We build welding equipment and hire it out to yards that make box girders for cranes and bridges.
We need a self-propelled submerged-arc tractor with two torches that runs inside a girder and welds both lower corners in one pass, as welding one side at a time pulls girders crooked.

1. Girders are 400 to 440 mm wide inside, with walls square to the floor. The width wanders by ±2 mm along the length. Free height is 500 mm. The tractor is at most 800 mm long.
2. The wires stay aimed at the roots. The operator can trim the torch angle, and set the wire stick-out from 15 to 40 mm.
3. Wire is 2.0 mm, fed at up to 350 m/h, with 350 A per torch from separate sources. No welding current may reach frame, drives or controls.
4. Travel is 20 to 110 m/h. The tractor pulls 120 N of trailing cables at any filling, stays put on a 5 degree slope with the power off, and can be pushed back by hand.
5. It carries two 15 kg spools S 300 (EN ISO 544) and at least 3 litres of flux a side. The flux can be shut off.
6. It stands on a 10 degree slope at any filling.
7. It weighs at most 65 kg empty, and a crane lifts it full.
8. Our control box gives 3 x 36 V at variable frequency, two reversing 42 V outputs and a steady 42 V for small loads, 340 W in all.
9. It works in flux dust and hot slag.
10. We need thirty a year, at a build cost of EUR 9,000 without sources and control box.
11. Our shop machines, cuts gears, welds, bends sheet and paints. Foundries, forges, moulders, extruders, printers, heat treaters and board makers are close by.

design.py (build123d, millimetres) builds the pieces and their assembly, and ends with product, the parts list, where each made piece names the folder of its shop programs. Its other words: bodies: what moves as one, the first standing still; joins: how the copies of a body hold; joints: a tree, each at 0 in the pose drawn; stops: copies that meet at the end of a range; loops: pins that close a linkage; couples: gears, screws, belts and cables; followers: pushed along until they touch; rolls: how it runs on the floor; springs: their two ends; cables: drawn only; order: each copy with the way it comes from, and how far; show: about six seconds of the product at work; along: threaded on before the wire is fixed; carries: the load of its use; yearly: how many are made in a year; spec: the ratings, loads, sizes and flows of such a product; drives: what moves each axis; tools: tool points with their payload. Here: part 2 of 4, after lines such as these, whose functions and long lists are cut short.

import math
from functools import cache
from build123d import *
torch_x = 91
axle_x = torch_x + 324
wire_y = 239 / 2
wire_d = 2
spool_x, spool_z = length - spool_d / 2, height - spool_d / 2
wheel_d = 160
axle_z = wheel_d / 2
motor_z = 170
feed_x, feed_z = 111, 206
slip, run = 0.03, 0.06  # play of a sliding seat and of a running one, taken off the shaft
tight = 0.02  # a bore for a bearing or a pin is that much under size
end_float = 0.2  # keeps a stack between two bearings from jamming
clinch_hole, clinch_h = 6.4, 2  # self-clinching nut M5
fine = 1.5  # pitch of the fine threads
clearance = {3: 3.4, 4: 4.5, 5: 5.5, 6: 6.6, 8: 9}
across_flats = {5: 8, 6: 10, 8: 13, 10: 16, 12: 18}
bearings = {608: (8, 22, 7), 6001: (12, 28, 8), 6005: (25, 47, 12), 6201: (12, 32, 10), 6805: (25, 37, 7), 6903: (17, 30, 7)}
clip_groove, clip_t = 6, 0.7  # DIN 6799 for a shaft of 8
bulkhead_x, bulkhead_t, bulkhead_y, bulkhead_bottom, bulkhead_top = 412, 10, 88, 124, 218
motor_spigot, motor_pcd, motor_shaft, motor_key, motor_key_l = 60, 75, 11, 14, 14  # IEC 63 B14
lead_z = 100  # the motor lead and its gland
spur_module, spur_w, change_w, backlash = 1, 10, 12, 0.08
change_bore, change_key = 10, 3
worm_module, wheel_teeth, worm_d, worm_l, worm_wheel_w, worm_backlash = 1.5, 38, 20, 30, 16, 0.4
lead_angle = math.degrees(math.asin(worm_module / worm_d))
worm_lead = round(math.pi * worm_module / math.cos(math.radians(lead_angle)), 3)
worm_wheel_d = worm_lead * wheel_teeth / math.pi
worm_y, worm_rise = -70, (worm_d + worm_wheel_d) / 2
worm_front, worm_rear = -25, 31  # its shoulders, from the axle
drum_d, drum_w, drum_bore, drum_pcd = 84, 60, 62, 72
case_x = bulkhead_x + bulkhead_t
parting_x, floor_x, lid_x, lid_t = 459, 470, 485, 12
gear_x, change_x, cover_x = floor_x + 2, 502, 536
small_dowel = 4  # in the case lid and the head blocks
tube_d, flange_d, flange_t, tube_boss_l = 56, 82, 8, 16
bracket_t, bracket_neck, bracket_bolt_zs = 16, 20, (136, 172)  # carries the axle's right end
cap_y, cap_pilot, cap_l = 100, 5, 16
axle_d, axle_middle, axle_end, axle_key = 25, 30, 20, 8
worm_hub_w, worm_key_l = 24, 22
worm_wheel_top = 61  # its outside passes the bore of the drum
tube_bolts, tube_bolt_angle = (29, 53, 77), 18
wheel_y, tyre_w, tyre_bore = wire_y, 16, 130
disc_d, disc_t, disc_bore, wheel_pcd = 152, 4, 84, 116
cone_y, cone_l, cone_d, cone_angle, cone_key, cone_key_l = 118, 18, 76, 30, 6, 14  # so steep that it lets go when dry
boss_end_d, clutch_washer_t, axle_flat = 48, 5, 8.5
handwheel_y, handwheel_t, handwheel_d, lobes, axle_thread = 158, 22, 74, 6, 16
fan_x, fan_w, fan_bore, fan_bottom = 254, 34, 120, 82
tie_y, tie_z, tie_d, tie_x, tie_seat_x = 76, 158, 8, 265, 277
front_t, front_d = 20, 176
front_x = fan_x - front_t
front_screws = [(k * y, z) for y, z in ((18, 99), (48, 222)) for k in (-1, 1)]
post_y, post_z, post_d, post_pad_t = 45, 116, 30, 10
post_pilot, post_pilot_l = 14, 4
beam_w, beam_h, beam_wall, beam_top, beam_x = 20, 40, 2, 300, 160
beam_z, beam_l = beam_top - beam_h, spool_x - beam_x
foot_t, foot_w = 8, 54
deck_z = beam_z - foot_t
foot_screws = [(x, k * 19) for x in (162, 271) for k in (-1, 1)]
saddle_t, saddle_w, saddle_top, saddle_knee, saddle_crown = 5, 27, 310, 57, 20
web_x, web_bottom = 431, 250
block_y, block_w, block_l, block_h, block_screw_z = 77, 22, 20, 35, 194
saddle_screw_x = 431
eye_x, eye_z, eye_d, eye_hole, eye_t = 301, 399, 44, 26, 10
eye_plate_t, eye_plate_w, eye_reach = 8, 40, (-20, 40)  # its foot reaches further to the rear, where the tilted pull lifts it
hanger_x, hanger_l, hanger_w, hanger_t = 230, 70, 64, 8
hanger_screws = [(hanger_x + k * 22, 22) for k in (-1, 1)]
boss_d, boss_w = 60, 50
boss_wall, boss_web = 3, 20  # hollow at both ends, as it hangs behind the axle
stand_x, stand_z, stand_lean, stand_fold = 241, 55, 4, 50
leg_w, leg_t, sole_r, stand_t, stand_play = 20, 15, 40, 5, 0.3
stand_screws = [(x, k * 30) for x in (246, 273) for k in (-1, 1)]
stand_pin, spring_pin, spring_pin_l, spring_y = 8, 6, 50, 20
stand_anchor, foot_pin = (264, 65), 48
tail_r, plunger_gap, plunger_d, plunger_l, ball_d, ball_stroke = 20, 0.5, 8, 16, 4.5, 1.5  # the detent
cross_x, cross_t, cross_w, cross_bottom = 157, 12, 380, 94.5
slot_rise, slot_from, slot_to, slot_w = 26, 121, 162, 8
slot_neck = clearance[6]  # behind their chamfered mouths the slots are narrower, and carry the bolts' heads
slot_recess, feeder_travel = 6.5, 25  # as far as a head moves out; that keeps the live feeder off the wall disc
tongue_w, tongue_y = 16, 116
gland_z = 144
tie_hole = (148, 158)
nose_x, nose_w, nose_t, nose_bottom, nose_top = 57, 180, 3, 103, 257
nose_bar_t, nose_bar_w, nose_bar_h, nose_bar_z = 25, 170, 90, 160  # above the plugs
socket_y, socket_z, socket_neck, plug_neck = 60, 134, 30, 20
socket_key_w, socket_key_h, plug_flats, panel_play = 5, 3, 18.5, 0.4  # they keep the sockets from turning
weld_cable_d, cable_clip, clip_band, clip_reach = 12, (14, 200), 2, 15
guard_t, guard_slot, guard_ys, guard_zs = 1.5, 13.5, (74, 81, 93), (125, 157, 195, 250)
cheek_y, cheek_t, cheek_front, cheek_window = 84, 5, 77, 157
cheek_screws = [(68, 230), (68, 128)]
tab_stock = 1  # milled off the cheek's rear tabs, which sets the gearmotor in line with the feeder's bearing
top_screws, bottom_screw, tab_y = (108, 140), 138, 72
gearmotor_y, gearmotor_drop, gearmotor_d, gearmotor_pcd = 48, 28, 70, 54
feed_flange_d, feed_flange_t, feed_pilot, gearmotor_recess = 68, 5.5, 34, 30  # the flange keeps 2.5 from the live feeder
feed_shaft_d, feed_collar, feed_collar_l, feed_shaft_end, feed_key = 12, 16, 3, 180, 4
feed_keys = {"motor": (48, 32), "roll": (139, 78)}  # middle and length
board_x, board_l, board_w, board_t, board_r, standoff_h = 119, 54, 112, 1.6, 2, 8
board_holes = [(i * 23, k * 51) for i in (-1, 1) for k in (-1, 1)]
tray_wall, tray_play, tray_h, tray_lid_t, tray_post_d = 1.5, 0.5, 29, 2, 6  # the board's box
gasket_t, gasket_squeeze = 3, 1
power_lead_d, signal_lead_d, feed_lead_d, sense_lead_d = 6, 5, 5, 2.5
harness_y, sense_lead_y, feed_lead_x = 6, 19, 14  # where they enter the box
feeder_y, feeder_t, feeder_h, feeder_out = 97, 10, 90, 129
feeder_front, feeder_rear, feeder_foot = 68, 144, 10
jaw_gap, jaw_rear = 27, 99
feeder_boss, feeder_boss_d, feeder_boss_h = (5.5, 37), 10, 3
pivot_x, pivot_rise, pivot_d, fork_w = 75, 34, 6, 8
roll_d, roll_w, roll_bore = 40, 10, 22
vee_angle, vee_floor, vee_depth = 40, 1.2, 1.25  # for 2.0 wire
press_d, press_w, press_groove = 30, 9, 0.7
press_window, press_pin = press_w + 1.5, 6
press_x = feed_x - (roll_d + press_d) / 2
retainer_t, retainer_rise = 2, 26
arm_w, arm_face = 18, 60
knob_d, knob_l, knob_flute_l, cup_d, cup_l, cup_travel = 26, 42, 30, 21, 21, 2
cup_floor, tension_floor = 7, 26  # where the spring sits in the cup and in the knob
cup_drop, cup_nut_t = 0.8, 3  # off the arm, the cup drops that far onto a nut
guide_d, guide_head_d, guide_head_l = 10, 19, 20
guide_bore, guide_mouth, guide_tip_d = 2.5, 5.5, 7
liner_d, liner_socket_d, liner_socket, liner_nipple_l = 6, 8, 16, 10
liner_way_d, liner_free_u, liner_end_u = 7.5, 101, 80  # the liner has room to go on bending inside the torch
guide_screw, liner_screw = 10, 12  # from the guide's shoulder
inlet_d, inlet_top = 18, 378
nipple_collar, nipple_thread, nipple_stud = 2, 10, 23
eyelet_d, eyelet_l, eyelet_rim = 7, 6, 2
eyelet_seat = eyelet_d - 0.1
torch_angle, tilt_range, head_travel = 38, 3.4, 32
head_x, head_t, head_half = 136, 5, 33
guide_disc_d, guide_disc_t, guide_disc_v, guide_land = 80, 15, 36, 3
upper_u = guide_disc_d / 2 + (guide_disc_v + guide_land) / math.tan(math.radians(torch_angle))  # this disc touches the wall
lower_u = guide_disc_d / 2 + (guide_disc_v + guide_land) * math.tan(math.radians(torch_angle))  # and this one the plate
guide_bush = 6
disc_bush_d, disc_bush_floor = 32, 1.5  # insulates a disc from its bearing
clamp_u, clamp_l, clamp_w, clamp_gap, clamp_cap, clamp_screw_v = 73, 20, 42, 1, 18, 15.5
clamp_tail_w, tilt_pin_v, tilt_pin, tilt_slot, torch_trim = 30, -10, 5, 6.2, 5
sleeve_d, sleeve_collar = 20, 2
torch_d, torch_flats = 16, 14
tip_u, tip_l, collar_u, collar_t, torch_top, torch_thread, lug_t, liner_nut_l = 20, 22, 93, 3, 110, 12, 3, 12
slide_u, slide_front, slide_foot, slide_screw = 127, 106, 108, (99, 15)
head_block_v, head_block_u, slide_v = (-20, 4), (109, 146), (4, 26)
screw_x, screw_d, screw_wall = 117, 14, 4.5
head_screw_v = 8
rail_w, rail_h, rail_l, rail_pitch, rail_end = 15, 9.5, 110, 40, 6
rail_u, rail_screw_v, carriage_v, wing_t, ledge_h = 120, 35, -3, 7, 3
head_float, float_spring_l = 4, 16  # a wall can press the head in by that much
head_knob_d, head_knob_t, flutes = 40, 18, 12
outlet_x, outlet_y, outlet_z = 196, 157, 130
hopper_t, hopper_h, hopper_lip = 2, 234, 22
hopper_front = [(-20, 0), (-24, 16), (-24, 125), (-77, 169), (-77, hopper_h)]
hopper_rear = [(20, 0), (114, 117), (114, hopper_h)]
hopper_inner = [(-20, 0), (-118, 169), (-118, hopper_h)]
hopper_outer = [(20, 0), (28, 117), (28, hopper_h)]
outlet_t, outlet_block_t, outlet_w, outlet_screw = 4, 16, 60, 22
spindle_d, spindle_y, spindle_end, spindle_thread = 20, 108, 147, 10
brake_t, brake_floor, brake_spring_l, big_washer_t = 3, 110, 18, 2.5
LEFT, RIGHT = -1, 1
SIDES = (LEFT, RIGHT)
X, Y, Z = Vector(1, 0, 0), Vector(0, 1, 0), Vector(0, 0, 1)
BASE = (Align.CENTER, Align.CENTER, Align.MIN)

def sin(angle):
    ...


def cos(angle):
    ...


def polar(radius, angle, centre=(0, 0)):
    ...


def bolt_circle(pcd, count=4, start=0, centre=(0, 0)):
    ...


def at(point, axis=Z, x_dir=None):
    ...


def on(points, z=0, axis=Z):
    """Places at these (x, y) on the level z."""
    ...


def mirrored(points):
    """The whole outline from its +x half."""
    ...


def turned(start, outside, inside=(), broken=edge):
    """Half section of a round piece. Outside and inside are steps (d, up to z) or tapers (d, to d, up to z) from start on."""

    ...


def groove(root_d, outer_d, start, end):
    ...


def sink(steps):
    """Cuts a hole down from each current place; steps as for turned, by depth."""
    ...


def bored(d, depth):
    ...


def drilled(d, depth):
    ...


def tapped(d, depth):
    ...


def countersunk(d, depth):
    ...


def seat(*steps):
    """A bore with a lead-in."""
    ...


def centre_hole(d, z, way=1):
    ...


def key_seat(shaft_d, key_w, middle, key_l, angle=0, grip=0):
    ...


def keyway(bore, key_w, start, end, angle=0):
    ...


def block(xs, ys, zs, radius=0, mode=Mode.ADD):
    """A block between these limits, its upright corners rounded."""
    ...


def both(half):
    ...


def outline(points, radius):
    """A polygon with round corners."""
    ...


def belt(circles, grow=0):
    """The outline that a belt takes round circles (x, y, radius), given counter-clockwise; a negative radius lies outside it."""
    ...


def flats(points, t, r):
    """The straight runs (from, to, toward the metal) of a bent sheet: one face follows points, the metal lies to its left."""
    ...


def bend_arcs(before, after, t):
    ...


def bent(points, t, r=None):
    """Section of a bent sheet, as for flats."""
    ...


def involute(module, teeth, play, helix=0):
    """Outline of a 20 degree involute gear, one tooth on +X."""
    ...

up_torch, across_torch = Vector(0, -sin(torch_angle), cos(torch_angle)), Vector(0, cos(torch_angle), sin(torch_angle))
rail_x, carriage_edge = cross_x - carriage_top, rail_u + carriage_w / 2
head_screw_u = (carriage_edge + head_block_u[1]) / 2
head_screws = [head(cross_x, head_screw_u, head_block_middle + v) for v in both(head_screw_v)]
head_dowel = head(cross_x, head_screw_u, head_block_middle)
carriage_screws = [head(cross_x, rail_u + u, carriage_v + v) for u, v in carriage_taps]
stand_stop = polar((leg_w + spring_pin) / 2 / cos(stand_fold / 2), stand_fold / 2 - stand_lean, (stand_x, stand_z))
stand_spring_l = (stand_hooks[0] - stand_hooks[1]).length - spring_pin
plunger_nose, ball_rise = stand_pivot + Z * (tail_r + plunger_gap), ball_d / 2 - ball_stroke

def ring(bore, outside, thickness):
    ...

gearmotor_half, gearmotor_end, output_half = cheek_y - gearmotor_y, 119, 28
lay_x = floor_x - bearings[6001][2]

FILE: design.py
short_key = 8


def change_gear_end(shoulder):
    """Key seat and end screw for a change gear."""
    key_seat(change_bore, change_key, shoulder + change_w / 2, short_key)
    with Locations((0, 0, shoulder + change_w - 0.5)):
        tapped(4, 9)


@cache
def make_layshaft():
    (d, _, w), shoulder = bearings[6001], change_x - lay_x
    with BuildPart() as shaft:
        revolve(turned(0, [(d, w), (16, gear_x - lay_x), (d, shoulder), (change_bore - slip, shoulder + change_w - 0.5)], broken=0.3), Axis.Z)
        key_seat(d, 4, gear_x - lay_x + spur_w / 2, short_key)
        change_gear_end(shoulder)
    return shaft.part


@cache
def make_lay_spacer():
    with BuildPart() as spacer:
        thickness = lid_x - gear_x - spur_w
        revolve(turned(0, [(17, thickness)], [(bearings[6001][0] + 0.1, thickness)], 0), Axis.Z)
    return spacer.part


def worm_blank():
    (d, _, w), shoulder, tip_d = bearings[6201], change_x - axle_x, worm_d + 2 * worm_module
    steps = [(d, worm_front), (16, -worm_l / 2), (16, tip_d, 2 - worm_l / 2), (tip_d, worm_l / 2 - 2), (tip_d, 16, worm_l / 2), (16, worm_rear), (d, worm_rear + w), (d - 0.2, shoulder), (change_bore - slip, shoulder + change_w - 0.5)]
    with BuildPart() as blank:
        revolve(turned(worm_front - w, steps), Axis.Z)
        change_gear_end(shoulder)
    return blank.part


worm_root_d = worm_d - 2.5 * worm_module
worm_root_w = round(worm_lead / 2 - 2.5 * worm_module * math.tan(math.radians(20)), 2)


@cache
def make_worm():
    """Single start, right-handed."""
    depth = 2.25 * worm_module + 0.3
    flank = [(worm_root_d / 2 + k * depth, 0, side * (worm_root_w / 2 + k * depth * math.tan(math.radians(20)))) for k, side in ((0, -1), (1, -1), (1, 1), (0, 1))]
    one_turn = Solid.sweep(Face(Wire.make_polygon(flank)), Wire([Edge.make_helix(worm_lead, worm_lead, worm_d / 2)]), is_frenet=True)
    with BuildPart() as worm:
        add(worm_blank())
        for k in range(-4, 4):
            add(one_turn.moved(Pos(Z=k * worm_lead)), mode=Mode.SUBTRACT, clean=False)
    return worm.part


@cache
def make_worm_wheel():
    """Throated, so that the worm bears along a line; each gap is drawn as the hob's path."""
    half, throat_r, hob_axis = worm_wheel_w / 2, worm_wheel_d / 2 + worm_module, Axis((worm_rise + 1.5, 0, 0), Y)
    with BuildSketch() as gap:
        with Locations((throat_r + 0.3, 0)):
            Rectangle(3 * worm_module, 0.85 * worm_lead, align=(Align.MAX, Align.CENTER))
        add(involute(worm_module, wheel_teeth, worm_backlash, lead_angle).rotate(Axis.Z, 180 / wheel_teeth), mode=Mode.SUBTRACT)
    path = Solid.revolve(gap.face().rotate(hob_axis, -60), 120, hob_axis).rotate(Axis.X, -lead_angle)
    with BuildPart() as wheel:
        revolve(turned(-worm_hub_w / 2, [(40, -half), (worm_wheel_top, half), (40, worm_hub_w / 2)], [(axle_d, worm_hub_w / 2)], 0.3), Axis.Z)
        Torus(worm_rise, worm_rise - throat_r + 0.05, mode=Mode.SUBTRACT)
        with PolarLocations(0, wheel_teeth, 180 / wheel_teeth):
            add(path, mode=Mode.SUBTRACT, clean=False)
        keyway(axle_d, axle_key, -worm_hub_w / 2, worm_hub_w / 2)
    return wheel.part


bearing_y = cap_y - cap_pilot
hub_end_y, thread_y, axle_tip = handwheel_y - clutch_washer_t, handwheel_y - 1, handwheel_y + handwheel_t - 3


@cache
def make_axle():
    steps = [(axle_thread, -thread_y), (axle_end - run, -cone_y), (axle_d, worm_y + worm_hub_w / 2), (axle_middle, bearing_y), (axle_d, cone_y), (axle_end - run, thread_y), (axle_thread, axle_tip)]
    with BuildPart() as axle:
        revolve(turned(-axle_tip, steps), Axis.Z)
        key_seat(axle_d, axle_key, worm_y - 1, worm_key_l)
        for way in SIDES:
            groove(axle_thread - 3, axle_thread, *sorted((way * thread_y, way * (thread_y + 4))))
            key_seat(axle_end, cone_key, way * (cone_y + cone_l / 2), cone_key_l)
            block((axle_flat, axle_end), both(axle_end), sorted((way * (hub_end_y - 1.5), way * axle_tip)), mode=Mode.SUBTRACT)
            centre_hole(5, way * axle_tip, way)
    return axle.part


@cache
def make_axle_spacer():
    with BuildPart() as spacer:
        thickness = bearing_y + worm_y - worm_hub_w / 2 - end_float
        revolve(turned(0, [(32, thickness)], [(axle_d + 0.1, thickness)]), Axis.Z)
    return spacer.part


tube_y = worm_y + drum_w / 2


@cache
def make_axle_tube():
    tube_l = cap_y - tube_y
    with BuildPart() as tube:
        revolve(turned(-cap_pilot, [(drum_bore - slip, 0), (flange_d, tube_l)], [(36, tube_l - cap_pilot - 1), (drum_bore, tube_l)]), Axis.Z)
        groove(tube_d, flange_d, flange_t, tube_l - tube_boss_l)
        with Locations(bolt_circle(drum_pcd)):  # in the far boss, for the driver
            Hole(clearance[5] / 2)
        for d, angles in ((5, (45, 135)), (clearance[5], (225, 315))):  # the upper screws go on into the bracket
            with Locations(on([polar(drum_pcd / 2, a) for a in angles], tube_l)):
                bored(d, tube_boss_l)
        with Locations([at((*polar(tube_d / 2, 180 + tube_bolt_angle), y - tube_y), (*polar(1, 180 + tube_bolt_angle), 0)) for y in tube_bolts]):
            bored(6, tube_d / 2)  # for the clips of the bonding lead
    return tube.part


bracket_y = cap_y - tube_boss_l - bracket_t / 2
bracket_screws = [polar(drum_pcd / 2, a) for a in (45, 135)]


@cache
def make_axle_bracket():
    """Sits on the axle tube beside the right bearing, and carries the bulkhead there; x rearward and y up from the axle"""
    front, top, horn, low, shoulder = case_x - axle_x, bracket_bolt_zs[1] + 10 - axle_z, 33, 18, bulkhead_bottom - 5 - axle_z
    rear = front + bracket_neck
    with BuildPart() as bracket:
        extrude(outline([(-horn, low), (horn, low), (horn, shoulder - 5), (rear, shoulder + 10), (rear, top), (front, top), (front, shoulder), (-horn + 8, shoulder), (-horn, shoulder - 8)], 5), bracket_t / 2, both=True)
        Hole(tube_d / 2)
        with Locations(bracket_screws):
            Hole(5 / 2)
        with Locations([at((rear, z - axle_z, 0), X) for z in bracket_bolt_zs]):
            bored(clearance[8], bracket_neck)
    return bracket.part


seal_d, seal_w = 42, 7


@cache
def make_axle_cap():
    _, seat_d, seat_w = bearings[6005]
    with BuildPart() as cap:
        revolve(turned(-cap_pilot, [(drum_bore - slip, 0), (flange_d, flange_t), (tube_d, cap_l)], [(seat_d - tight, seat_w - cap_pilot), (38, cap_l - seal_w), (seal_d, cap_l)]), Axis.Z)
        with Locations(bolt_circle(drum_pcd)):
            Hole(clearance[5] / 2)
    return cap.part


# ================================================================ wheels
def cone_at(y):
    return cone_d - 2 * math.tan(math.radians(cone_angle)) * (y - cone_y)


@cache
def make_clutch_cone():
    with BuildPart() as cone:
        revolve(turned(0, [(cone_d, 1), (cone_at(cone_y + 1), cone_at(cone_y + cone_l), cone_l)], [(axle_end, cone_l)]), Axis.Z)
        keyway(axle_end, cone_key, 0, cone_l)
    return cone.part


@cache
def make_wheel_hub():
    end, cone_end = hub_end_y - wheel_y, cone_y + cone_l + 2
    outside = [(disc_bore - 0.4, disc_t), (tyre_bore, disc_t + tyre_w), (disc_bore - 0.4, 2 * disc_t + tyre_w), (boss_end_d, end)]
    with BuildPart() as hub:
        revolve(turned(0, outside, [(cone_at(wheel_y), cone_at(cone_end), cone_end - wheel_y), (axle_end, end)], 1), Axis.Z)
        with Locations(bolt_circle(wheel_pcd)):
            Hole(clearance[6] / 2)
    return hub.part


@cache
def make_clutch_washer():
    """Its flat keeps it with the axle, so that a wheel can't drag its handwheel round."""
    with BuildPart() as part:
        with BuildSketch() as opening:
            Circle(axle_end / 2 + 0.15)
            with Locations((axle_flat + 0.2, 0)):
                Rectangle(axle_end, axle_end, align=(Align.MIN, Align.CENTER), mode=Mode.SUBTRACT)
        with BuildSketch() as plan:
            Circle(boss_end_d / 2)
            add(opening.sketch, mode=Mode.SUBTRACT)
        extrude(plan.sketch, clutch_washer_t)
    return part.part


@cache
def make_wheel_disc():
    with BuildPart() as disc:
        with BuildSketch():
            Circle(disc_d / 2)
            Circle(disc_bore / 2, mode=Mode.SUBTRACT)
            with Locations(bolt_circle(wheel_pcd)):
                Circle(clearance[6] / 2, mode=Mode.SUBTRACT)
        extrude(amount=disc_t)
    return disc.part


@cache
def make_tyre():
    with BuildPart() as tyre:
        add(ring(tyre_bore, wheel_d, tyre_w))
        fillet(tyre.edges().filter_by(GeomType.CIRCLE).group_by(SortBy.RADIUS)[-1], 3)
    return tyre.part


@cache
def make_handwheel():
    lobe_r, hollow_r = 8, 40
    circles = [c for k in range(lobes) for c in ((*polar(handwheel_d / 2 - lobe_r, 360 * k / lobes), lobe_r), (*polar(31 + hollow_r, 360 * (k + 0.5) / lobes), -hollow_r))]
    with BuildPart() as wheel:
        extrude(belt(circles), handwheel_t)
        with Locations((0, 0, handwheel_t - 2)):
            add(ring(42, 51, 2), mode=Mode.SUBTRACT)
        with Locations((0, 0, handwheel_t)):
            sink([(26, 3), (axle_thread, handwheel_t)])
    return wheel.part


# ================================================================ frame
def from_motor(points):
    return [(y, z - motor_z) for y, z in points]


def either(y, z):
    return [(k * y, z) for k in SIDES]


bulkhead_taps = from_motor(either(tie_y, tie_z) + either(block_y, block_screw_z) + [(bracket_y, z) for z in bracket_bolt_zs])


@cache
def make_bulkhead():
    """Its left corner is cut away for the worm case."""
    shape = [(-bulkhead_y, 146), (-52, 146), (-36, bulkhead_bottom), (bulkhead_y, bulkhead_bottom), (bulkhead_y, bulkhead_top), (-bulkhead_y, bulkhead_top)]
    with BuildPart() as plate:
        extrude(outline(from_motor(shape), 4), bulkhead_t)
        with Locations(at((0, 0, 0), -Z), (0, 0, bulkhead_t)):
            seat((motor_spigot, bulkhead_t / 2))
        with Locations(bolt_circle(motor_pcd)):
            Hole(clearance[5] / 2)
        with Locations(bulkhead_taps):
            Hole(8 / 2)
    return plate.part


@cache
def make_tie_rod():
    with BuildPart() as rod:
        revolve(turned(0, [(tie_d, case_x - tie_x)], broken=0.8), Axis.Z)
    return rod.part


@cache
def make_fan_housing():
    shape = mirrored([(44, fan_bottom), (44, 112), (bulkhead_y, 150), (bulkhead_y, 202), (36, deck_z)])
    with BuildPart() as housing:
        extrude(outline(from_motor(shape), 9), fan_w)
        with Locations((0, 0, fan_w)):
            seat((fan_bore, fan_w))
        for side in SIDES:  # pockets for the nuts of the tie rods
            block(sorted((side * 65, side * 120)), (100 - motor_z, 190 - motor_z), (-1, tie_seat_x - fan_x), 9, Mode.SUBTRACT)
        with Locations(from_motor(either(tie_y, tie_z))):
            Hole(8.5 / 2)
        with Locations((0, lead_z - motor_z)):
            Hole(6)
        with Locations(on(from_motor(front_screws), 0, -Z)):
            tapped(6, 14)
        with Locations([at((y, deck_z - motor_z, x - fan_x), Y) for x, y in foot_screws if x > fan_x]):
            tapped(5, 14)
        with Locations([at((y, fan_bottom - motor_z, x - fan_x), -Y) for x, y in stand_screws if x > fan_x]):
            tapped(6, 13)
        with Locations([at((side * 44, 96 - motor_z, fan_w / 2), X * side) for side in SIDES]):
            drilled(3, 6)
    return housing.part


@cache
def make_front_plate():
    low = fan_bottom - motor_z
    with BuildPart() as plate:
        with BuildSketch() as plan:
            add(belt([(0, 0, front_d / 2), (-34, low + 6, 6), (34, low + 6, 6)]))
            with Locations((0, deck_z - motor_z)):
                Rectangle(front_d, front_d, align=(Align.CENTER, Align.MIN), mode=Mode.SUBTRACT)
        extrude(amount=front_t)
        with Locations(bolt_circle(92, 18) + bolt_circle(64, 12) + bolt_circle(34, 6)):
            Hole(5)  # air for the fan
        with Locations((0, lead_z - motor_z)):
            Hole(6)
        with Locations(on(from_motor(front_screws), 0, -Z)):
            countersunk(6, front_t)
        with Locations(on(from_motor(either(post_y, post_z)), 0, -Z)):
            seat((post_pilot - tight, post_pilot_l + 0.5), (8, front_t))
        with Locations(at((0, low, stand_x - front_x), -Y)):
            bored(clearance[plunger_d], lead_z - fan_bottom)
        with Locations([at((y, low, x - front_x), -Y) for x, y in stand_screws if x < fan_x]):
            tapped(6, 13)
    return plate.part


post_l = front_x - post_pad_t - cross_x - cross_t


@cache
def make_post():
    """Pressed into the front plate through its pad; the cross plate slips onto its front pilot."""
    end = post_l + post_pad_t + post_pilot_l
    with BuildPart() as post:
        revolve(turned(1 - post_pilot_l, [(post_pilot - slip, 0), (post_d, post_l), (post_pilot, end)], [(clearance[8], end)]), Axis.Z)
    return post.part


@cache
def make_post_pad():
    with BuildPart() as pad:
        revolve(turned(0, [(38, post_pad_t)], [(post_pilot + 0.5, post_pad_t)]), Axis.Z)
    return pad.part


@cache
def make_beam():
    with BuildPart() as beam:
        with BuildSketch():
            RectangleRounded(beam_w, beam_h, 3)
            RectangleRounded(beam_w - 2 * beam_wall, beam_h - 2 * beam_wall, 3 - beam_wall, mode=Mode.SUBTRACT)
        extrude(amount=beam_l)
        with Locations(at((0, spool_z - beam_z - beam_h / 2, beam_l), X)):
            Hole(boss_d / 2)
    return beam.part


@cache
def make_beam_foot():
    with BuildPart() as foot:
        block((0, fan_x + fan_w - cross_x), both(foot_w / 2), (0, foot_t), 3)
        with Locations([(x - cross_x, y) for x, y in foot_screws]):
            Hole(clearance[5] / 2)
    return foot.part


saddle_rise = saddle_top - saddle_t - bulkhead_top
saddle_line = mirrored([(saddle_crown, saddle_rise), (saddle_knee, 0), (bulkhead_y, 0)][::-1])[::-1]


@cache
def make_saddle():
    with BuildPart() as saddle:
        extrude(bent(saddle_line, saddle_t), saddle_w, dir=Z)
        with Locations([at((k * block_y, saddle_t, saddle_screw_x - bulkhead_x), Y) for k in SIDES]):
            bored(clearance[6], saddle_t)
        for a, b, out in flats(saddle_line, saddle_t, saddle_t)[1::2]:
            along = (27 - out.Y * saddle_t - a.Y) / (b.Y - a.Y)
            with Locations(at(a + (b - a) * along + out * saddle_t + Z * 13, out)):
                bored(12, saddle_t)  # for a cable tie
    return saddle.part


@cache
def make_saddle_web():
    low = web_bottom - bulkhead_top
    reach = saddle_knee - (saddle_knee - saddle_crown) * low / saddle_rise
    with BuildPart() as web:
        with BuildSketch():
            add(outline(mirrored([(reach, low), (saddle_crown, saddle_rise)]), saddle_t))
            with Locations((0, beam_z + beam_h / 2 - bulkhead_top)):
                RectangleRounded(beam_w + 0.4, beam_h + 0.4, 2.5, mode=Mode.SUBTRACT)
        extrude(amount=saddle_t)
    return web.part


@cache
def make_saddle_block():
    with BuildPart() as part:
        block(both(block_w / 2), (-block_h, 0), (0, block_l), 2)
        with Locations((0, block_screw_z - bulkhead_top)):
            Hole(clearance[8] / 2)
        with Locations(at((0, 0, saddle_screw_x - case_x), Y)):
            tapped(6, 13)
    return part.part


@cache
def make_spindle_boss():
    hollow = boss_d - 2 * boss_wall
    with BuildPart() as boss:
        revolve(turned(-boss_w / 2, [(boss_d, boss_w / 2)], [(hollow, -boss_web / 2), (spindle_d + 0.05, boss_web / 2), (hollow, boss_w / 2)]), Axis.Z)
        with Locations(at((boss_d / 2, 0, 0), X)):
            bored(8, boss_d / 2)
    return boss.part


@cache
def make_hopper_hanger():
    with BuildPart() as hanger:
        block(both(hanger_l / 2), both(hanger_w / 2), (0, hanger_t), 3)
        with Locations([(x - hanger_x, side * y) for x, y in hanger_screws for side in SIDES]):
            Hole(6 / 2)
    return hanger.part


@cache
def make_eye_plate():
    """Leads the eye's pull into the beam's side walls."""
    with BuildPart() as plate:
        block(eye_reach, both(eye_plate_w / 2), (0, eye_plate_t), 3)
    return plate.part


@cache
def make_eye():
    """Takes the crane's hook; x rearward and y up from the hole."""
    foot, corner = beam_top + eye_plate_t - eye_z, 4
    with BuildPart() as eye:
        extrude(belt([(0, 0, eye_d / 2), (eye_reach[0] + corner, foot + corner, corner), (eye_reach[1] - corner, foot + corner, corner)]), eye_t / 2, both=True)
        Hole(eye_hole / 2)
    return eye.part


# ================================================================ stand
@cache
def make_stand_base():
    with BuildPart() as base:
        block((front_x - stand_x, fan_x + fan_w - 4 - stand_x), both(39), (0, stand_t), 4)
        with Locations([(x - stand_x, y) for x, y in stand_screws]):
            Hole(clearance[6] / 2)
        Hole(plunger_d / 2)
    return base.part


@cache
def make_stand_cheek():
    top, (ax, az) = fan_bottom - stand_t - stand_z, (stand_anchor[0] - stand_x, stand_anchor[1] - stand_z)
    with BuildPart() as cheek:
        with BuildSketch():
            add(belt([(0, 0, 9), (ax, az, 7), (ax + 4, top + 5, 5), (-2, top + 5, 5)]))
            with Locations((0, top)):
                Rectangle(100, 20, align=(Align.CENTER, Align.MIN), mode=Mode.SUBTRACT)
        extrude(amount=stand_t)
        Hole(stand_pin / 2)
        with Locations((ax, az), (stand_stop[0] - stand_x, stand_stop[1] - stand_z)):
            Hole((spring_pin - tight) / 2)
    return cheek.part


@cache
def make_stand_leg():
    """The pivot is z; the leg runs down +x, and the detent's ball lies in the notch of its tail."""
    notch = tail_r + plunger_gap + ball_rise - ball_d / 2 / sin(45)
    with BuildPart() as leg:
        with BuildSketch() as side:
            with Locations(((stand_z - sole_r) / cos(stand_lean), 0)):
                Circle(sole_r)
            Rectangle(2 * stand_z, leg_w, align=(Align.MIN, Align.CENTER), mode=Mode.INTERSECT)
            Circle(tail_r)
            Rectangle(4 * stand_z, leg_w, mode=Mode.INTERSECT)
            fillet(side.vertices(), 2)
            with Locations(Location(polar(notch, 180 + stand_lean), 135 + stand_lean)):
                Rectangle(ball_d, ball_d, align=Align.MIN, mode=Mode.SUBTRACT)
        extrude(amount=leg_t / 2, both=True)
        Hole(stand_pin / 2)
        with Locations((foot_pin, 0)):
            Hole((spring_pin - tight) / 2)
    return leg.part


stand_half = leg_t / 2 + stand_play + stand_t


@cache
def make_stand_pivot():
    with BuildPart() as pin:
        revolve(turned(-stand_half - 3, [(13, -stand_half), (stand_pin - run, stand_half + 3)]), Axis.Z)
        groove(clip_groove, stand_pin, stand_half + 0.1, stand_half + 0.15 + clip_t)
    return pin.part


@cache
def make_spring_pin():
    with BuildPart() as pin:
        revolve(turned(-spring_pin_l / 2, [(spring_pin + 0.03, spring_pin_l / 2)]), Axis.Z)
        for y in both(spring_y):
            groove(4.5, spring_pin, y - 0.75, y + 0.75)  # for the hooks
        centre_hole(3.2, spring_pin_l / 2)
    return pin.part


# Coil springs: wire, outside, active coils, free length, fitted length
springs = {
    "stand": (1.0, 11, 22, 35, stand_spring_l),
    "tension": (2.5, 14, 5.5, 33, arm_face - cup_floor - tension_floor),
    "brake": (2.0, 15, 4, 23, brake_spring_l),
    "float": (1.4, 13.5, 4, 23.5, float_spring_l),
}


def coil(name):
    wire, outside, *_, fitted = springs[name]
    return ring(outside - 2 * wire, outside, fitted)


def make_stand_spring():
    return coil("stand")


def make_tension_spring():
    return coil("tension")


def make_brake_spring():
    return coil("brake")


def make_float_spring():
    return coil("float")


# ================================================================ cross plate, cover and feed drives
def from_feed(points):
    return [(a, z - feed_z) for a, z in points]


outlet_screws = [(outlet_y + k * outlet_screw, outlet_z - outlet_t - outlet_block_t / 2) for k in SIDES]


@cache
def make_cross_plate():
    ear, slope = carriage_screws[0] - (up_torch + across_torch) * 6, sin(torch_angle) / cos(torch_angle)  # an ear for the carriage
    drop = cross_bottom - ear.Z
    shape = [(ear.Y - drop * slope, cross_bottom), (ear.Y, ear.Z), (ear.Y + drop / slope, cross_bottom), (cross_w / 2, cross_bottom), (cross_w / 2, deck_z)]
    across = lambda points: [(p.Y, p.Z) for p in points]
    each = lambda points: from_feed([p for y, z in points for p in either(y, z)])
    slots = lambda start, end: [p for z in both(slot_rise) for p in either((start + end) / 2, z)]
    slot_l, slot_chamfer = slot_to - slot_from + 6, (slot_w - slot_neck) / 2
    recess_w = across_flats[6] + 0.4
    recess = (slot_from - 2, slot_from + feeder_travel + 1.5)
    with BuildPart() as plate:
        with BuildSketch():
            add(outline(from_feed(mirrored(shape)), 4))
            with Locations(slots(slot_from, slot_to)):
                SlotOverall(slot_l, slot_neck, mode=Mode.SUBTRACT)
            with Locations(either(139, 0)):
                SlotOverall(72, tongue_w, mode=Mode.SUBTRACT)
            with Locations(each([(gearmotor_y, feed_z - gearmotor_drop)])):
                Circle(gearmotor_d / 2 + 1.5, mode=Mode.SUBTRACT)
        extrude(amount=cross_t)
        with BuildSketch():
            with Locations(slots(slot_from, slot_to)):
                SlotOverall(slot_l + 2 * slot_chamfer, slot_w)
        extrude(amount=slot_chamfer, taper=45, mode=Mode.SUBTRACT)
        with BuildSketch(Plane.XY.offset(cross_t)):  # holds the heads of the feeder bolts, and ends their way outward
            with Locations(slots(*recess)):
                SlotCenterToCenter(recess[1] - recess[0], recess_w)
        extrude(amount=-slot_recess, mode=Mode.SUBTRACT)
        for d, points in ((clearance[5], cheek_screws + across(head_screws)), (clearance[3], across(carriage_screws)), (small_dowel, across([head_dowel])), (3, [tie_hole])):
            with Locations(each(points)):
                Hole(d / 2)
        with Locations(on(each([(post_y, post_z)]), cross_t)):
            seat((post_pilot, post_pilot_l - 0.5), (clearance[8], cross_t))
        with Locations(on(each(outlet_screws), 0, -Z)):
            countersunk(6, cross_t)
        with Locations((0, gland_z - feed_z)):
            Hole(16 / 2)
        with Locations([at((y, deck_z - feed_z, x - cross_x), Y) for x, y in foot_screws if x < fan_x]):
            tapped(5, 14)
    return plate.part


def cheek(side, milled=True):
    """Carries a gearmotor; x rearward and y up from the feed shaft, z toward the left."""
    top, bottom, rear = nose_top - nose_t - feed_z, nose_bottom + nose_t - feed_z, cross_x - feed_x
    zone, tab, front, window = 2 * cheek_t, cheek_y - tab_y + 10, cheek_front - feed_x, cheek_window - feed_z
    shape = [(0, bottom + zone), (rear - zone, bottom + zone), (rear - zone, top - zone), (front, top - zone), (front, window), (0, window)]
    with BuildPart() as part:
        with BuildSketch() as web:
            add(outline(shape, 0))
            fillet([v for v in web.vertices() if v.X < 1 and v.Y > bottom + zone], 4)
            Circle(feed_pilot / 2, mode=Mode.SUBTRACT)
            with Locations(bolt_circle(gearmotor_pcd, start=45)):
                Circle(clearance[5] / 2, mode=Mode.SUBTRACT)
        extrude(amount=cheek_t)
        upper, lower = ([x - feed_x for x in xs] for xs in (top_screws, [bottom_screw]))
        extrude(Plane.YZ.offset(upper[0] - 10) * bent([(top, -tab), (top, cheek_t), (top - zone - 1, cheek_t)], cheek_t), rear - zone - upper[0] + 10, dir=X)
        extrude(Plane.YZ.offset(lower[0] - 24) * bent([(bottom + zone + 1, cheek_t), (bottom, cheek_t), (bottom, -tab)], cheek_t), 32, dir=X)
        with Locations([at((x, y, tab_y - cheek_y), Y * way) for xs, y, way in ((upper, top, 1), (lower, bottom, -1)) for x in xs]):
            bored(clinch_hole, cheek_t)
        for y, z in from_feed(cheek_screws):
            extrude(Plane.XZ.offset(-z - 12) * bent([(rear + tab_stock, y - cheek_y - 9), (rear + tab_stock, cheek_t), (rear - zone - 1, cheek_t)], cheek_t), 24, dir=-Y)
            with Locations(at((rear + tab_stock, z, y - cheek_y), X)):
                bored(clinch_hole, cheek_t)
        if milled:
            split(bisect_by=Plane.YZ.offset(rear), keep=Keep.BOTTOM)
        if side == RIGHT:
            mirror(about=Plane.XY, mode=Mode.REPLACE)
    return part.part


@cache
def make_cheek_left():
    return cheek(LEFT)


@cache
def make_cheek_right():
    return cheek(RIGHT)

@cache
def make_front_cover():
    deep, tall = cross_x - 0.5 - nose_x, nose_top - nose_bottom
    with BuildPart() as cover:
        extrude(Plane.XZ * bent([(deep, tall), (0, tall), (0, 0), (deep, 0)], nose_t), nose_w / 2, both=True)
        with BuildSketch(Plane.YZ.shift_origin((0, 0, socket_z - nose_bottom))):  # keyed cut-outs
            Circle((plug_neck + panel_play) / 2)
            Rectangle(plug_flats + panel_play / 2, 2 * plug_neck, mode=Mode.INTERSECT)
            with Locations(either(socket_y, 0)):
                Circle((socket_neck + panel_play) / 2)
                RectangleRounded(socket_neck + 2 * socket_key_h + 1, socket_key_w + panel_play / 2, 0.4)
        extrude(amount=nose_t, mode=Mode.SUBTRACT)
        with Locations(on([(x - nose_x, k * tab_y) for x in top_screws for k in SIDES], tall) + on([(bottom_screw - nose_x, k * tab_y) for k in SIDES], nose_t)):
            bored(clearance[5], nose_t)
        with Locations(on([(board_x + x - nose_x, y) for x, y in board_holes], nose_t)):
            bored(4.2, nose_t)
        with Locations([at((0, y, cable_clip[1] - nose_bottom), -X) for y in both(cable_clip[0] + clip_reach)]):
            bored(5, nose_t)
    return cover.part


@cache
def make_nose_bar():
    """Counterweight to full spools, sawn from flat steel."""
    with BuildPart() as bar:
        block((-nose_bar_t, 0), both(nose_bar_w / 2), (0, nose_bar_h))
        chamfer(bar.faces().sort_by(Axis.X)[0].edges(), 2)
    return bar.part


@cache
def make_junction_board():
    with BuildPart() as board:
        block(both(board_l / 2), both(board_w / 2), (0, board_t), board_r)
        with Locations(board_holes):
            Hole(3.2 / 2)
    return board.part


tray_l, tray_w = (side + 2 * (tray_play + tray_wall) for side in (board_l, board_w))
tray_r, tray_z = board_r + tray_play + tray_wall, nose_bottom + nose_t
gasket_z = tray_z + tray_h - gasket_squeeze
tray_lid_z = gasket_z + gasket_t


def notch(lead_d, y, x=None):
    """Where a lead passes the box's front wall, or at x its side wall; it lies up against the gasket."""
    return Vector(board_x + (x or (tray_wall - tray_l) / 2), y, gasket_z - lead_d / 2)


tray_side = (tray_w - tray_wall) / 2
notches = [(power_lead_d, -harness_y, None), (signal_lead_d, harness_y, None), *[(sense_lead_d, y, None) for y in both(sense_lead_y)], *[(feed_lead_d, y, feed_lead_x) for y in both(tray_side)]]


@cache
def make_board_tray():
    """Keeps flux, dust and fingers off the board. The leads are laid into its notches"""
    with BuildPart() as tray:
        block(both(tray_l / 2), both(tray_w / 2), (0, tray_h), tray_r)
        block(both(tray_l / 2 - tray_wall), both(tray_w / 2 - tray_wall), (tray_wall, tray_h), tray_r - tray_wall, Mode.SUBTRACT)
        with Locations(board_holes):
            Cylinder(3.5, standoff_h - nose_t, align=BASE)
            Hole(clearance[4] / 2)
        for lead_d, y, x in notches:
            with BuildSketch(Plane(notch(lead_d, y, x) - Vector(board_x, 0, tray_z), Z, Y if x else X)) as opening:
                SlotCenterPoint((lead_d, 0), (0, 0), lead_d + 0.3)
            extrude(opening.sketch, tray_wall, both=True, mode=Mode.SUBTRACT)
    return tray.part


@cache
def make_tray_lid():
    """Its posts hold the board down, and set the gasket's squeeze"""
    with BuildPart() as lid:
        block(both(tray_l / 2), both(tray_w / 2), (0, tray_lid_t), tray_r)
        fillet(lid.faces().sort_by(Axis.Z)[-1].edges(), 1)
        with Locations(on(board_holes, 0, -Z)):
            Cylinder(tray_post_d / 2, tray_lid_z - nose_bottom - standoff_h - board_t, align=BASE)
        with Locations(board_holes):
            Hole(clearance[3] / 2)
    return lid.part


@cache
def make_tray_gasket():
    """Self-adhesive foam that lines the lid, drawn free"""
    with BuildPart() as gasket:
        block(both(tray_l / 2), both(tray_w / 2), (0, gasket_t), tray_r)
        with Locations(board_holes):
            Hole(tray_post_d / 2 + 0.25)
    return gasket.part


@cache
def make_cable_guard():
    """Lines the cover behind the welding cables' loops, and the slots where they slide out between cover and cheeks.

    z runs rearward from the cover's inner face, and y is the height
    """
    (inner, lip, outer), (tip, low, web_top, top) = guard_ys, guard_zs
    slot = (guard_t, guard_t + guard_slot)
    with BuildPart() as guard:
        extrude(outline(mirrored([(lip, low), (lip, tip), (outer, tip), (outer, top)]), 3), guard_t)
        for side in SIDES:
            between = lambda a, b: sorted((side * a, side * b))
            block(between(inner, outer), (low, top), (slot[1], slot[1] + guard_t), 3)
            block(between(inner + 3, outer - 3), (top - 2, top), slot, 0.8)
            block(between(inner, inner + 3), (low + 3, web_top), slot, 1.4)
        with Locations(either(cable_clip[0] + clip_reach, cable_clip[1])):
            Hole(clearance[5] / 2)
    return guard.part


feed_collar_y = gearmotor_y + output_half


@cache
def make_feed_flange():
    """Centres the gearmotor in its cheek and keeps the shaft in; the shaft runs in the gearmotor and the feeder alone."""
    start = feed_collar_y + feed_collar_l + end_float - cheek_y - cheek_t
    with BuildPart() as flange:
        revolve(turned(start, [(gearmotor_recess - slip, -cheek_t), (feed_pilot - slip, 0), (feed_flange_d, feed_flange_t)], [(feed_shaft_d + 1, feed_flange_t)]), Axis.Z)
        with Locations(on(bolt_circle(gearmotor_pcd, start=45), feed_flange_t)):
            countersunk(5, feed_flange_t)
    return flange.part


@cache
def make_feed_shaft():
    """z is the distance from the tractor's middle."""
    d = feed_shaft_d
    with BuildPart() as shaft:
        revolve(turned(gearmotor_y - 22, [(d - slip, feed_collar_y), (feed_collar, feed_collar_y + feed_collar_l), (d - 0.1, feed_shaft_end)]), Axis.Z)
        for middle, key_l in feed_keys.values():
            key_seat(d, feed_key, middle, key_l)
        centre_hole(4, feed_shaft_end)
        centre_hole(4, gearmotor_y - 22, -1)
    return shaft.part


# ================================================================ feeders: x rearward from the feed shaft, z outward from the body's inner face
wire_level, body_top = wire_y - feeder_y, feeder_out - feeder_y
roll_y = wire_y - roll_w / 2
hub_y = feeder_y + feeder_t - bearings[6805][2]


@cache
def make_feeder_body():
    front, rear, wire, pivot = (x - feed_x for x in (feeder_front, feeder_rear, torch_x, pivot_x))
    with BuildPart() as body:
        block((front, rear), both(feeder_h / 2), (0, feeder_t), 3)
        block((rear - feeder_foot, rear), both(feeder_h / 2), (feeder_t, body_top), 3)
        for way in SIDES:
            jaw = sorted((way * jaw_gap, way * feeder_h / 2))
            block((front, jaw_rear - feed_x), jaw, (feeder_t, body_top), 3)
            block((front, pivot + 8), jaw, (wire_level - fork_w / 2 - 0.1, wire_level + fork_w / 2 + 0.1), mode=Mode.SUBTRACT)
            with Locations(at((wire, way * feeder_h / 2, wire_level), Y * way)):
                bored(guide_d, feeder_h / 2 - jaw_gap)
            with Locations((wire, way * (feeder_h / 2 - guide_screw), body_top)):
                bored(4, body_top - wire_level)
            with Locations((pivot, way * pivot_rise)):
                Hole((pivot_d - tight) / 2)
            with Locations(at((rear, way * slot_rise, slot_from - feeder_y), X)):
                bored(9, feeder_foot)
            with Locations((0, way * retainer_rise)):
                Hole(4 / 2)
            boss = (feeder_boss[0], way * feeder_boss[1])
            extrude(belt([(*boss, feeder_boss_d / 2), (boss[0], way * (feeder_h / 2 - 2.5), 2)]).moved(Pos(Z=feeder_t)), feeder_boss_h, dir=Z)
            with Locations(boss):
                Hole(5 / 2)
        with Locations((0, 0, feeder_t)):
            seat((bearings[6805][1] - tight, bearings[6805][2]), (32, feeder_t))
    return body.part


@cache
def make_feeder_base():
    """Insulates the feeder, and guides it in the cross plate; z runs rearward, x outward."""
    thickness = cross_x - feeder_rear
    with BuildPart() as base:
        block((0, body_top), both(slot_rise + 9), (0, thickness), 2)
        with BuildSketch(Plane.XY.offset(thickness)):
            with Locations((tongue_y - feeder_y, 0)):
                SlotOverall(24, tongue_w - 0.4)
        extrude(amount=5)
        with Locations([(slot_from - feeder_y, y) for y in both(slot_rise)]):
            Hole(clearance[6] / 2)
    return base.part


bush_flange = 2


@cache
def make_insulating_bush():
    with BuildPart() as bush:
        revolve(turned(0.3 - feeder_foot, [(8.9, 0), (20, bush_flange)], [(6.2, bush_flange)], 0.3), Axis.Z)
    return bush.part


@cache
def make_bearing_retainer():
    with BuildPart() as retainer:
        with BuildSketch():
            add(belt([(0, 0, 21), (0, retainer_rise, 6), (0, 0, 21), (0, -retainer_rise, 6)]))
            Circle(16.5, mode=Mode.SUBTRACT)
            with Locations([(0, y) for y in both(retainer_rise)]):
                Circle(clearance[4] / 2, mode=Mode.SUBTRACT)
        extrude(amount=retainer_t)
    return retainer.part


roll_key_l, cap_t = 16, 12
roll_key_y, roll_key_angles = roll_y + roll_w - roll_key_l / 2, (90, 270)
hub_l, hub_collar = roll_y + roll_w + cap_t - 1 - hub_y, 2.5


@cache
def make_roll_hub():
    """Glass-filled nylon, so that the welding current stays out of the shaft; its two keys bear 15 MPa at the rated torque.

    The cap draws bearing, spacer and roll against its collar.
    """
    with BuildPart() as hub:
        revolve(turned(-hub_collar, [(28, 0), (bearings[6805][0] - slip, roll_y - hub_y - 0.5), (roll_bore - run, roll_y + roll_w - hub_y), (roll_bore, hub_l)], [(feed_shaft_d, hub_l)]), Axis.Z)
        keyway(feed_shaft_d, feed_key, -hub_collar, hub_l)
        for angle in roll_key_angles:
            key_seat(roll_bore, feed_key, roll_key_y - hub_y, roll_key_l, angle)
    return hub.part


@cache
def make_roll_spacer():
    return ring(bearings[6805][0] + 0.4, 29, roll_y - feeder_y - feeder_t)


@cache
def make_feed_roll():
    """40 x 22 x 10; the wire wedges in its V-groove."""
    floor_d, mouth = roll_d - 2 * vee_depth, vee_floor / 2 + vee_depth * math.tan(math.radians(vee_angle / 2))
    rim = [(roll_d, -mouth), (roll_d, floor_d, -vee_floor / 2), (floor_d, vee_floor / 2), (floor_d, roll_d, mouth), (roll_d, roll_w / 2)]
    with BuildPart() as roll:
        revolve(turned(-roll_w / 2, rim, [(roll_bore, roll_w / 2)]), Axis.Z)
        for angle in (0, 180):
            keyway(roll_bore, feed_key, -roll_w / 2, roll_w / 2, angle)
    return roll.part


@cache
def make_pressure_roll():
    """The shoulder sets its bearing under the groove."""
    _, seat_d, seat_w = bearings[608]
    with BuildPart() as roll:
        revolve(turned(-press_w / 2, [(press_d, press_w / 2)], [(20, -seat_w / 2), (seat_d - tight / 2, press_w / 2)]), Axis.Z)
        Torus((press_d + wire_d) / 2 - press_groove, wire_d / 2, mode=Mode.SUBTRACT)
    return roll.part


@cache
def make_roll_bush():
    """Two of them centre the pressure roll in its window"""
    bore, _, seat_w = bearings[608]
    collar = (press_window - seat_w) / 2 - 0.05
    with BuildPart() as bush:
        revolve(turned(0.2 - seat_w / 2, [(bore, 0), (11, collar)], [(press_pin + 0.1, collar)], 0.3), Axis.Z)
    return bush.part


@cache
def make_roll_cap():
    with BuildPart() as cap:
        revolve(turned(0, [(38, 4), (41, cap_t)], [(roll_bore + 1, 3), (roll_bore, cap_t - 1), (33, cap_t)], 0.8), Axis.Z)
    return cap.part


@cache
def make_pressure_arm():
    """z is the pivot; y runs up to the tension bolt."""
    face, roll, reach, half = arm_face - pivot_x, press_x - pivot_x, 2 * pivot_rise, arm_w / 2
    with BuildPart() as arm:
        shape = [(-11, 10), (8, 10), (8, 46), (face + 6, reach - 8), (face + 6, reach + 6), (face, reach + 6), (face, 26)]
        with BuildSketch() as plan:
            add(outline(shape, 0))
            fillet([v for v in plan.vertices() if v.X == face + 6 and v.Y < reach], 6)
            fillet([v for v in plan.vertices() if v.X == 8 or v.Y == 26], 4)
            fillet([v for v in plan.vertices() if v.X == face and v.Y > reach], 3)  # lifts the cup as the bolt swings on
        extrude(amount=half, both=True)
        extrude(belt([(0, 0, 6), (9.2, 6.8, -3.2), (6, 14, 2), (-8, 13, 3), (-9.2, 6.8, -3.2)]), fork_w / 2, both=True)
        with BuildSketch(Plane.YZ):
            with Locations((pivot_rise, 0)):
                RectangleRounded(press_d + 6, press_window, 3.2)
            with Locations((reach + 5, 0)):
                SlotOverall(17, 6.5)
        extrude(amount=20, both=True, mode=Mode.SUBTRACT)
        Hole(pivot_d / 2 + 0.05)
        with Locations((roll, pivot_rise)):
            Hole((press_pin - tight) / 2)
    return arm.part


@cache
def make_spring_cup():
    """A nut in the recess under it keeps it high enough to ride back onto the arm."""
    with BuildPart() as cup:
        revolve(turned(0, [(cup_d - 3, cup_d, 1.5), (cup_d, cup_l)], [(12.5, cup_nut_t + 2 * cup_drop), (6.4, cup_floor), (15.5, cup_l)], 0.3), Axis.Z)
    return cup.part


knob_flutes, knob_flute_d = bolt_circle(knob_d + 5, 8, 22.5), 8


@cache
def make_tension_knob():
    """z = 0 is the tractor's nose."""
    skirt = arm_face - cup_l - cup_travel
    with BuildPart() as knob:
        revolve(turned(0, [(knob_d, knob_l)], [(6, tension_floor), (15.5, skirt), (cup_d + 0.4, knob_l)], 0.8), Axis.Z)
        with Locations(on(knob_flutes, 0, -Z)):
            bored(knob_flute_d, knob_flute_l)
    return knob.part


@cache
def make_wire_guide():
    """The shoulder is at z = 0, and the tip runs in between the rolls, where its funnel catches the wire."""
    tip = 13 - feeder_h / 2
    with BuildPart() as guide:
        revolve(turned(tip, [(guide_tip_d, guide_d - slip, tip + 9), (guide_d - slip, 0), (15, 4), (guide_head_d, guide_head_l)]), Axis.Z)
        with Locations((0, 0, guide_head_l)):
            sink([(liner_socket_d + 2, liner_socket_d, 1), (liner_socket_d, liner_socket)])
            drilled(4.5, guide_head_l - tip - 11)
        Hole(guide_bore / 2)
        with Locations(at((0, 0, tip), -Z)):
            sink([(guide_mouth, guide_bore, (guide_mouth - guide_bore) / 2 / math.tan(math.radians(30)))])
        with Locations(at((guide_head_d / 2, 0, liner_screw), X)):
            bored(4, guide_head_d / 2)
    return guide.part


guide_top = feed_z + feeder_h / 2 + guide_head_l
liner_top = 2 * feed_z - guide_top + liner_socket
nipple_end = nipple_collar + nipple_stud


@cache
def make_inlet_nipple():
    with BuildPart() as nipple:
        revolve(turned(1 - liner_socket, [(liner_socket_d - 0.1, 0), (inlet_d, nipple_collar), (nipple_thread, nipple_end)], [(4, nipple_end - 1), (4, 6, nipple_end)]), Axis.Z)
        groove(nipple_thread - 2.2, nipple_thread, nipple_collar, nipple_collar + 3)
    return nipple.part


@cache
def make_inlet_tube():
    tall = inlet_top - eyelet_rim - guide_top - nipple_collar
    with BuildPart() as tube:
        revolve(turned(0, [(inlet_d, tall - 3), (inlet_d, 12, tall)], [(5, tall - eyelet_l - 1.6), (5, eyelet_seat, tall - eyelet_l - 1), (eyelet_seat, tall)]), Axis.Z)
        with Locations(at((0, 0, 0), -Z)):
            tapped(nipple_thread, nipple_stud + 3)
    return tube.part


# ================================================================ heads
def head_plate(side):
    """x is v, y is u from the corner, z runs rearward from the plate's rear face."""
    flat, discs = head_half - 2 * head_t, torch_x - head_x
    slot_from_v, slot_to_v = tilt_pin_v - tilt_pin / 2 - torch_trim, 6 / 2 + torch_trim
    with BuildPart() as plate:
        extrude(outline([(-flat, 46), (14, 46), (flat, 55), (flat, slide_foot), (-flat, slide_foot)], 0), -head_t)
        for way, u, (low, high) in ((1, upper_u, (60, slide_foot)), (-1, lower_u, (46, 96))):
            corner = [(way * head_half, -2 * head_t - 1), (way * head_half, 0), (way * (flat - 1), 0)][::way]
            extrude(Plane.XZ.offset(-low) * bent(corner, head_t), high - low, dir=Y)
            with BuildSketch(Plane.YZ.offset(way * (head_half - head_t / 2))):
                add(belt([(u, discs, 10), (high - 4, -16, 4), (low + 4, -16, 4)]))
                with Locations(((low + high) / 2, -13)):
                    Rectangle(high - low, 6)
                with Locations((u, discs)):
                    Circle(8 / 2, mode=Mode.SUBTRACT)
            extrude(amount=head_t / 2, both=True)
        with BuildSketch():
            with Locations(((slot_from_v + slot_to_v) / 2, clamp_u)):  # the clamp shifts along it, and its pin limits the tilt
                SlotOverall(slot_to_v - slot_from_v, tilt_slot)
            with Locations(slide_screw[::-1]):
                Circle(8.5 / 2)
        extrude(amount=-head_t, mode=Mode.SUBTRACT)
        if side == LEFT:
            mirror(about=Plane.YZ, mode=Mode.REPLACE)
    return plate.part


@cache
def make_head_plate_left():
    return head_plate(LEFT)


@cache
def make_head_plate_right():
    return head_plate(RIGHT)


@cache
def make_head_block():
    """Nut of the cross slide: z along the lead screw, x rearward from it, y is u. The carriage is set against its leg."""
    half, front, rear, nut_rear = (head_block_v[1] - head_block_v[0]) / 2, slide_front - screw_x, cross_x - screw_x, screw_d / 2 + screw_wall
    low, top, leg = (u - slide_u for u in (*head_block_u, carriage_edge))
    with BuildPart() as part:
        with BuildSketch() as section:
            add(outline([(front, low), (nut_rear, low), (nut_rear, leg), (rear, leg), (rear, top), (front, top)], 0))
            fillet([v for v in section.vertices() if v.X == nut_rear and v.Y > 0], 6.5)
            fillet([v for v in section.vertices() if v.X == front or v.Y == low], 2)
        extrude(amount=half, both=True)
        Hole(screw_d / 2)
        with Locations([at((rear, head_screw_u - slide_u, v), X) for v in both(head_screw_v)]):
            tapped(5, 10)
        with Locations(at((rear, head_screw_u - slide_u, 0), X)):
            drilled(small_dowel - tight, 9)
    return part.part


wing_l = (rail_pitch + 2 * rail_end - (slide_v[1] - slide_v[0])) / 2


def head_slide(side):
    """z along the lead screw, x rearward from it, y is u; the float spring lies in the pocket that faces the block.

    The rail is screwed onto the two wings, and lies against the ledge.
    """
    half, rear, foot = (slide_v[1] - slide_v[0]) / 2, rail_x - screw_x, slide_foot - slide_u
    rail = [rail_u + u - slide_u for u in both(rail_w / 2)]
    with BuildPart() as slide:
        block((slide_front - screw_x, rear), (foot, 14), both(half))
        fillet(slide.edges().filter_by(Axis.Z).group_by(Axis.Y)[-1], 6)
        block((head_x - screw_x, rear + ledge_h), (slide_screw[0] - 10 - slide_u, rail[0]), both(half))
        block((rear - wing_t, rear), rail, both(half + wing_l))
        with Locations(at((0, 0, -half), -Z)):
            seat((screw_d + 0.5, float_spring_l), (8.4, 2 * half))
        with Locations([at((rear, rail_u - slide_u, v), X) for v in both(rail_pitch / 2)]):
            bored(clearance[4], wing_t)
        with Locations(at((rear + ledge_h, slide_screw[0] - slide_u, 0), X)):
            bored(8, rail_x + ledge_h - head_x)
        if side == RIGHT:
            mirror(about=Plane.XY, mode=Mode.REPLACE)
    return slide.part


def make_head_slide_left():
    return head_slide(LEFT)


def make_head_slide_right():
    return head_slide(RIGHT)


knob_v = head_block_v[0] - head_travel
screw_neck, float_seat = slide_v[1], slide_v[0] + float_spring_l
head_flutes, head_flute_d = bolt_circle(head_knob_d + 3, flutes), 6


@cache
def make_lead_screw():
    """z is v. The spring holds the slide out against the washer; the step inside the spring ends the float."""
    with BuildPart() as screw:
        revolve(turned(knob_v - head_knob_t, [(10 - slip, knob_v - 4), (screw_d, slide_v[0]), (10.3, float_seat - head_float), (8, screw_neck), (6, screw_neck + 10)]), Axis.Z)
        with Locations(at((0, 0, knob_v - 11), X)):
            Hole(4 / 2)
        centre_hole(3.2, screw_neck + 10)
    return screw.part


@cache
def make_head_knob():
    with BuildPart() as knob:
        revolve(turned(-head_knob_t, [(head_knob_d, 0)], [(10, -4), (screw_d + 0.5, 0)], 1), Axis.Z)
        with Locations(on(head_flutes)):
            bored(head_flute_d, head_knob_t)
        with Locations(at((0, 0, -11), X)):
            Hole((4 - tight) / 2)
    return knob.part


disc_bearing_v = head_half + guide_bush


@cache
def make_guide_disc():
    seat_end = disc_bearing_v - guide_disc_v + bearings[6001][2] + disc_bush_floor
    with BuildPart() as disc:
        revolve(turned(0, [(guide_disc_d, guide_land), (guide_disc_d, 34, guide_disc_t)], [(disc_bush_d - tight, seat_end), (22, guide_disc_t)]), Axis.Z)
    return disc.part


@cache
def make_disc_bush():
    """Keeps the return current of the arc out of the frame."""
    _, seat_d, seat_w = bearings[6001]
    with BuildPart() as bush:
        revolve(turned(0, [(disc_bush_d, seat_w + disc_bush_floor)], [(seat_d - tight, seat_w), (22, seat_w + disc_bush_floor)], 0.3), Axis.Z)
    return bush.part


@cache
def make_disc_stub():
    d, _, w = bearings[6001]
    with BuildPart() as stub:
        revolve(turned(0.5 - head_t, [(7.9, 0), (17, guide_bush), (d, guide_bush + w - 0.2)], broken=0.3), Axis.Z)
        with Locations((0, 0, guide_bush + w - 0.2)):
            tapped(6, 9.5)
    return stub.part


clamp_rear = head_x - head_t - torch_x


@cache
def make_torch_clamp():
    """z is the torch, x runs rearward to the head plate, between whose bends the narrow tail can shift."""
    side = [(clamp_gap / 2, clamp_w / 2), (20, clamp_w / 2), (clamp_rear, clamp_tail_w / 2)]
    with BuildPart() as clamp:
        extrude(outline([*side, *[(x, -y) for x, y in reversed(side)]], 1.5), clamp_l / 2, both=True)
        Hole(sleeve_d / 2)
        with Locations([at((clamp_gap / 2, y, 0), -X) for y in both(clamp_screw_v)]):
            tapped(6, 14)
        with Locations(at((clamp_rear, 0, 0), X)):
            tapped(6, 16)
        with Locations(at((clamp_rear, tilt_pin_v, 0), X)):
            drilled(tilt_pin - tight, 9)
    return clamp.part


@cache
def make_clamp_cap():
    with BuildPart() as cap:
        block((-clamp_cap, -clamp_gap / 2), both(clamp_w / 2), both(clamp_l / 2), 1.5)
        Hole(sleeve_d / 2)
        with Locations([at((0, y, 0), X) for y in both(clamp_screw_v)]):
            Hole(clearance[6] / 2)
    return cap.part


@cache
def make_torch():
    """z is u. The liner slides in its wide bore as the torch is set."""
    nose, way_l = tip_u + tip_l, torch_top - tip_u - tip_l - 16
    with BuildPart() as torch:
        revolve(turned(nose, [(torch_d - slip, collar_u), (20, collar_u + collar_t), (torch_thread, torch_top)]), Axis.Z)
        groove(torch_thread - 2, torch_thread, collar_u + collar_t, collar_u + collar_t + lug_t)
        with Locations(at((0, 0, nose), -Z)):
            tapped(8, 12)
        with Locations((0, 0, torch_top)):
            sink([(liner_way_d + 1, liner_way_d, 0.5), (liner_way_d, way_l), (liner_way_d, 0, way_l + 0.3 * liner_way_d)])
            bored(6.8, torch_top - nose)  # the tip's tap drill runs through
        for way in SIDES:  # spanner flats
            block(sorted((way * torch_flats / 2, way * torch_d)), both(torch_d), (nose + 4, nose + 15), mode=Mode.SUBTRACT)
    return torch.part


torch_nut_t = 6
liner_nut_u = collar_u + collar_t + lug_t + torch_nut_t
liner_nut_thread = torch_top - liner_nut_u + 0.5


@cache
def make_liner_nut():
    """Locks the torch nut; its flared mouth lets the liner bend from the torch's end on."""
    throat, mouth = torch_thread - fine, 16
    flare_l = (mouth - throat) / 2 / math.tan(math.radians(30))
    with BuildPart() as part:
        revolve(turned(0, [(18, liner_nut_l)], [(torch_thread, liner_nut_thread), (throat, liner_nut_l - flare_l), (throat, mouth, liner_nut_l)]), Axis.Z)
    return part.part


# ================================================================ hoppers
def reach(wall, z):
    """Where a wall's inner face is at the height z."""
    (a, low), (b, high) = next((pair for pair in zip(wall, wall[1:]) if z <= pair[1][1]), wall[-2:])
    return a + (b - a) * (z - low) / (high - low)


def hopper_wall(wall, between, along, side, lip=False):
    """One of four walls, which meet corner to corner: it lies between two others, and its bends run along X or Y."""
    out, t = math.copysign(1, wall[0][0]), hopper_t
    slope = Vector(wall[1]) - Vector(wall[0])
    lift = t * abs(slope.X) / slope.length
    line = [(reach(wall, lift), lift), *wall[1:]]
    if lip:
        apex = (wall[-1][0], hopper_h + 2 * t * math.tan(math.radians(67.5)))
        line[-1:] = [apex, polar(hopper_lip, -90 + out * 45, apex)]
    runs = flats(line[:: int(-out)], t, t)
    place = lambda p, w: Vector(p.X, w, p.Y) if along == Y else Vector(w, p.X, p.Y)
    plane = Plane.XZ if along == Y else Plane.YZ
    with BuildPart() as part:
        for a, b, normal in runs:
            low, high = sorted((a, b), key=lambda p: p.Y)
            is_lip = lip and low.Y > hopper_h - hopper_lip
            rims = []
            for other, way in zip(between, (1, -1)):
                levels = [low.Y, *[z for _, z in other if low.Y + 1 < z < high.Y - 1], high.Y]
                rims += [place(low + (high - low) * ((z - low.Y) / (high.Y - low.Y)), reach(other, z) + way * 8 * (is_lip and z == low.Y)) for z in levels][::way]
            face = Face(Wire.make_polygon(rims))
            extrude(face.fillet_2d(6, face.vertices().sort_by(Axis.Z)[:2]) if is_lip else face, t, dir=place(normal, 0))
        for before, after in zip(runs, runs[1:]):
            arcs = bend_arcs(before, after, t)
            start, end = (reach(other, min(before[1].Y, after[0].Y)) for other in between)
            section = Face(Wire([*arcs, *[Edge.make_line(arcs[0] @ k, arcs[1] @ k) for k in (0, 1)]]))
            extrude((plane * section).moved(Pos(along * start)), end - start, dir=along)
        if side == LEFT:
            mirror(about=Plane.XZ, mode=Mode.REPLACE)
    return part.part


def make_hopper_front_left():
    return hopper_wall(hopper_front, (hopper_inner, hopper_outer), Y, LEFT, lip=True)


def make_hopper_front_right():
    return hopper_wall(hopper_front, (hopper_inner, hopper_outer), Y, RIGHT, lip=True)


def make_hopper_rear_left():
    return hopper_wall(hopper_rear, (hopper_inner, hopper_outer), Y, LEFT, lip=True)


def make_hopper_rear_right():
    return hopper_wall(hopper_rear, (hopper_inner, hopper_outer), Y, RIGHT, lip=True)


def make_hopper_inner_left():
    return hopper_wall(hopper_inner, (hopper_front, hopper_rear), X, LEFT)


def make_hopper_inner_right():
    return hopper_wall(hopper_inner, (hopper_front, hopper_rear), X, RIGHT)


def make_hopper_outer_left():
    return hopper_wall(hopper_outer, (hopper_front, hopper_rear), X, LEFT)
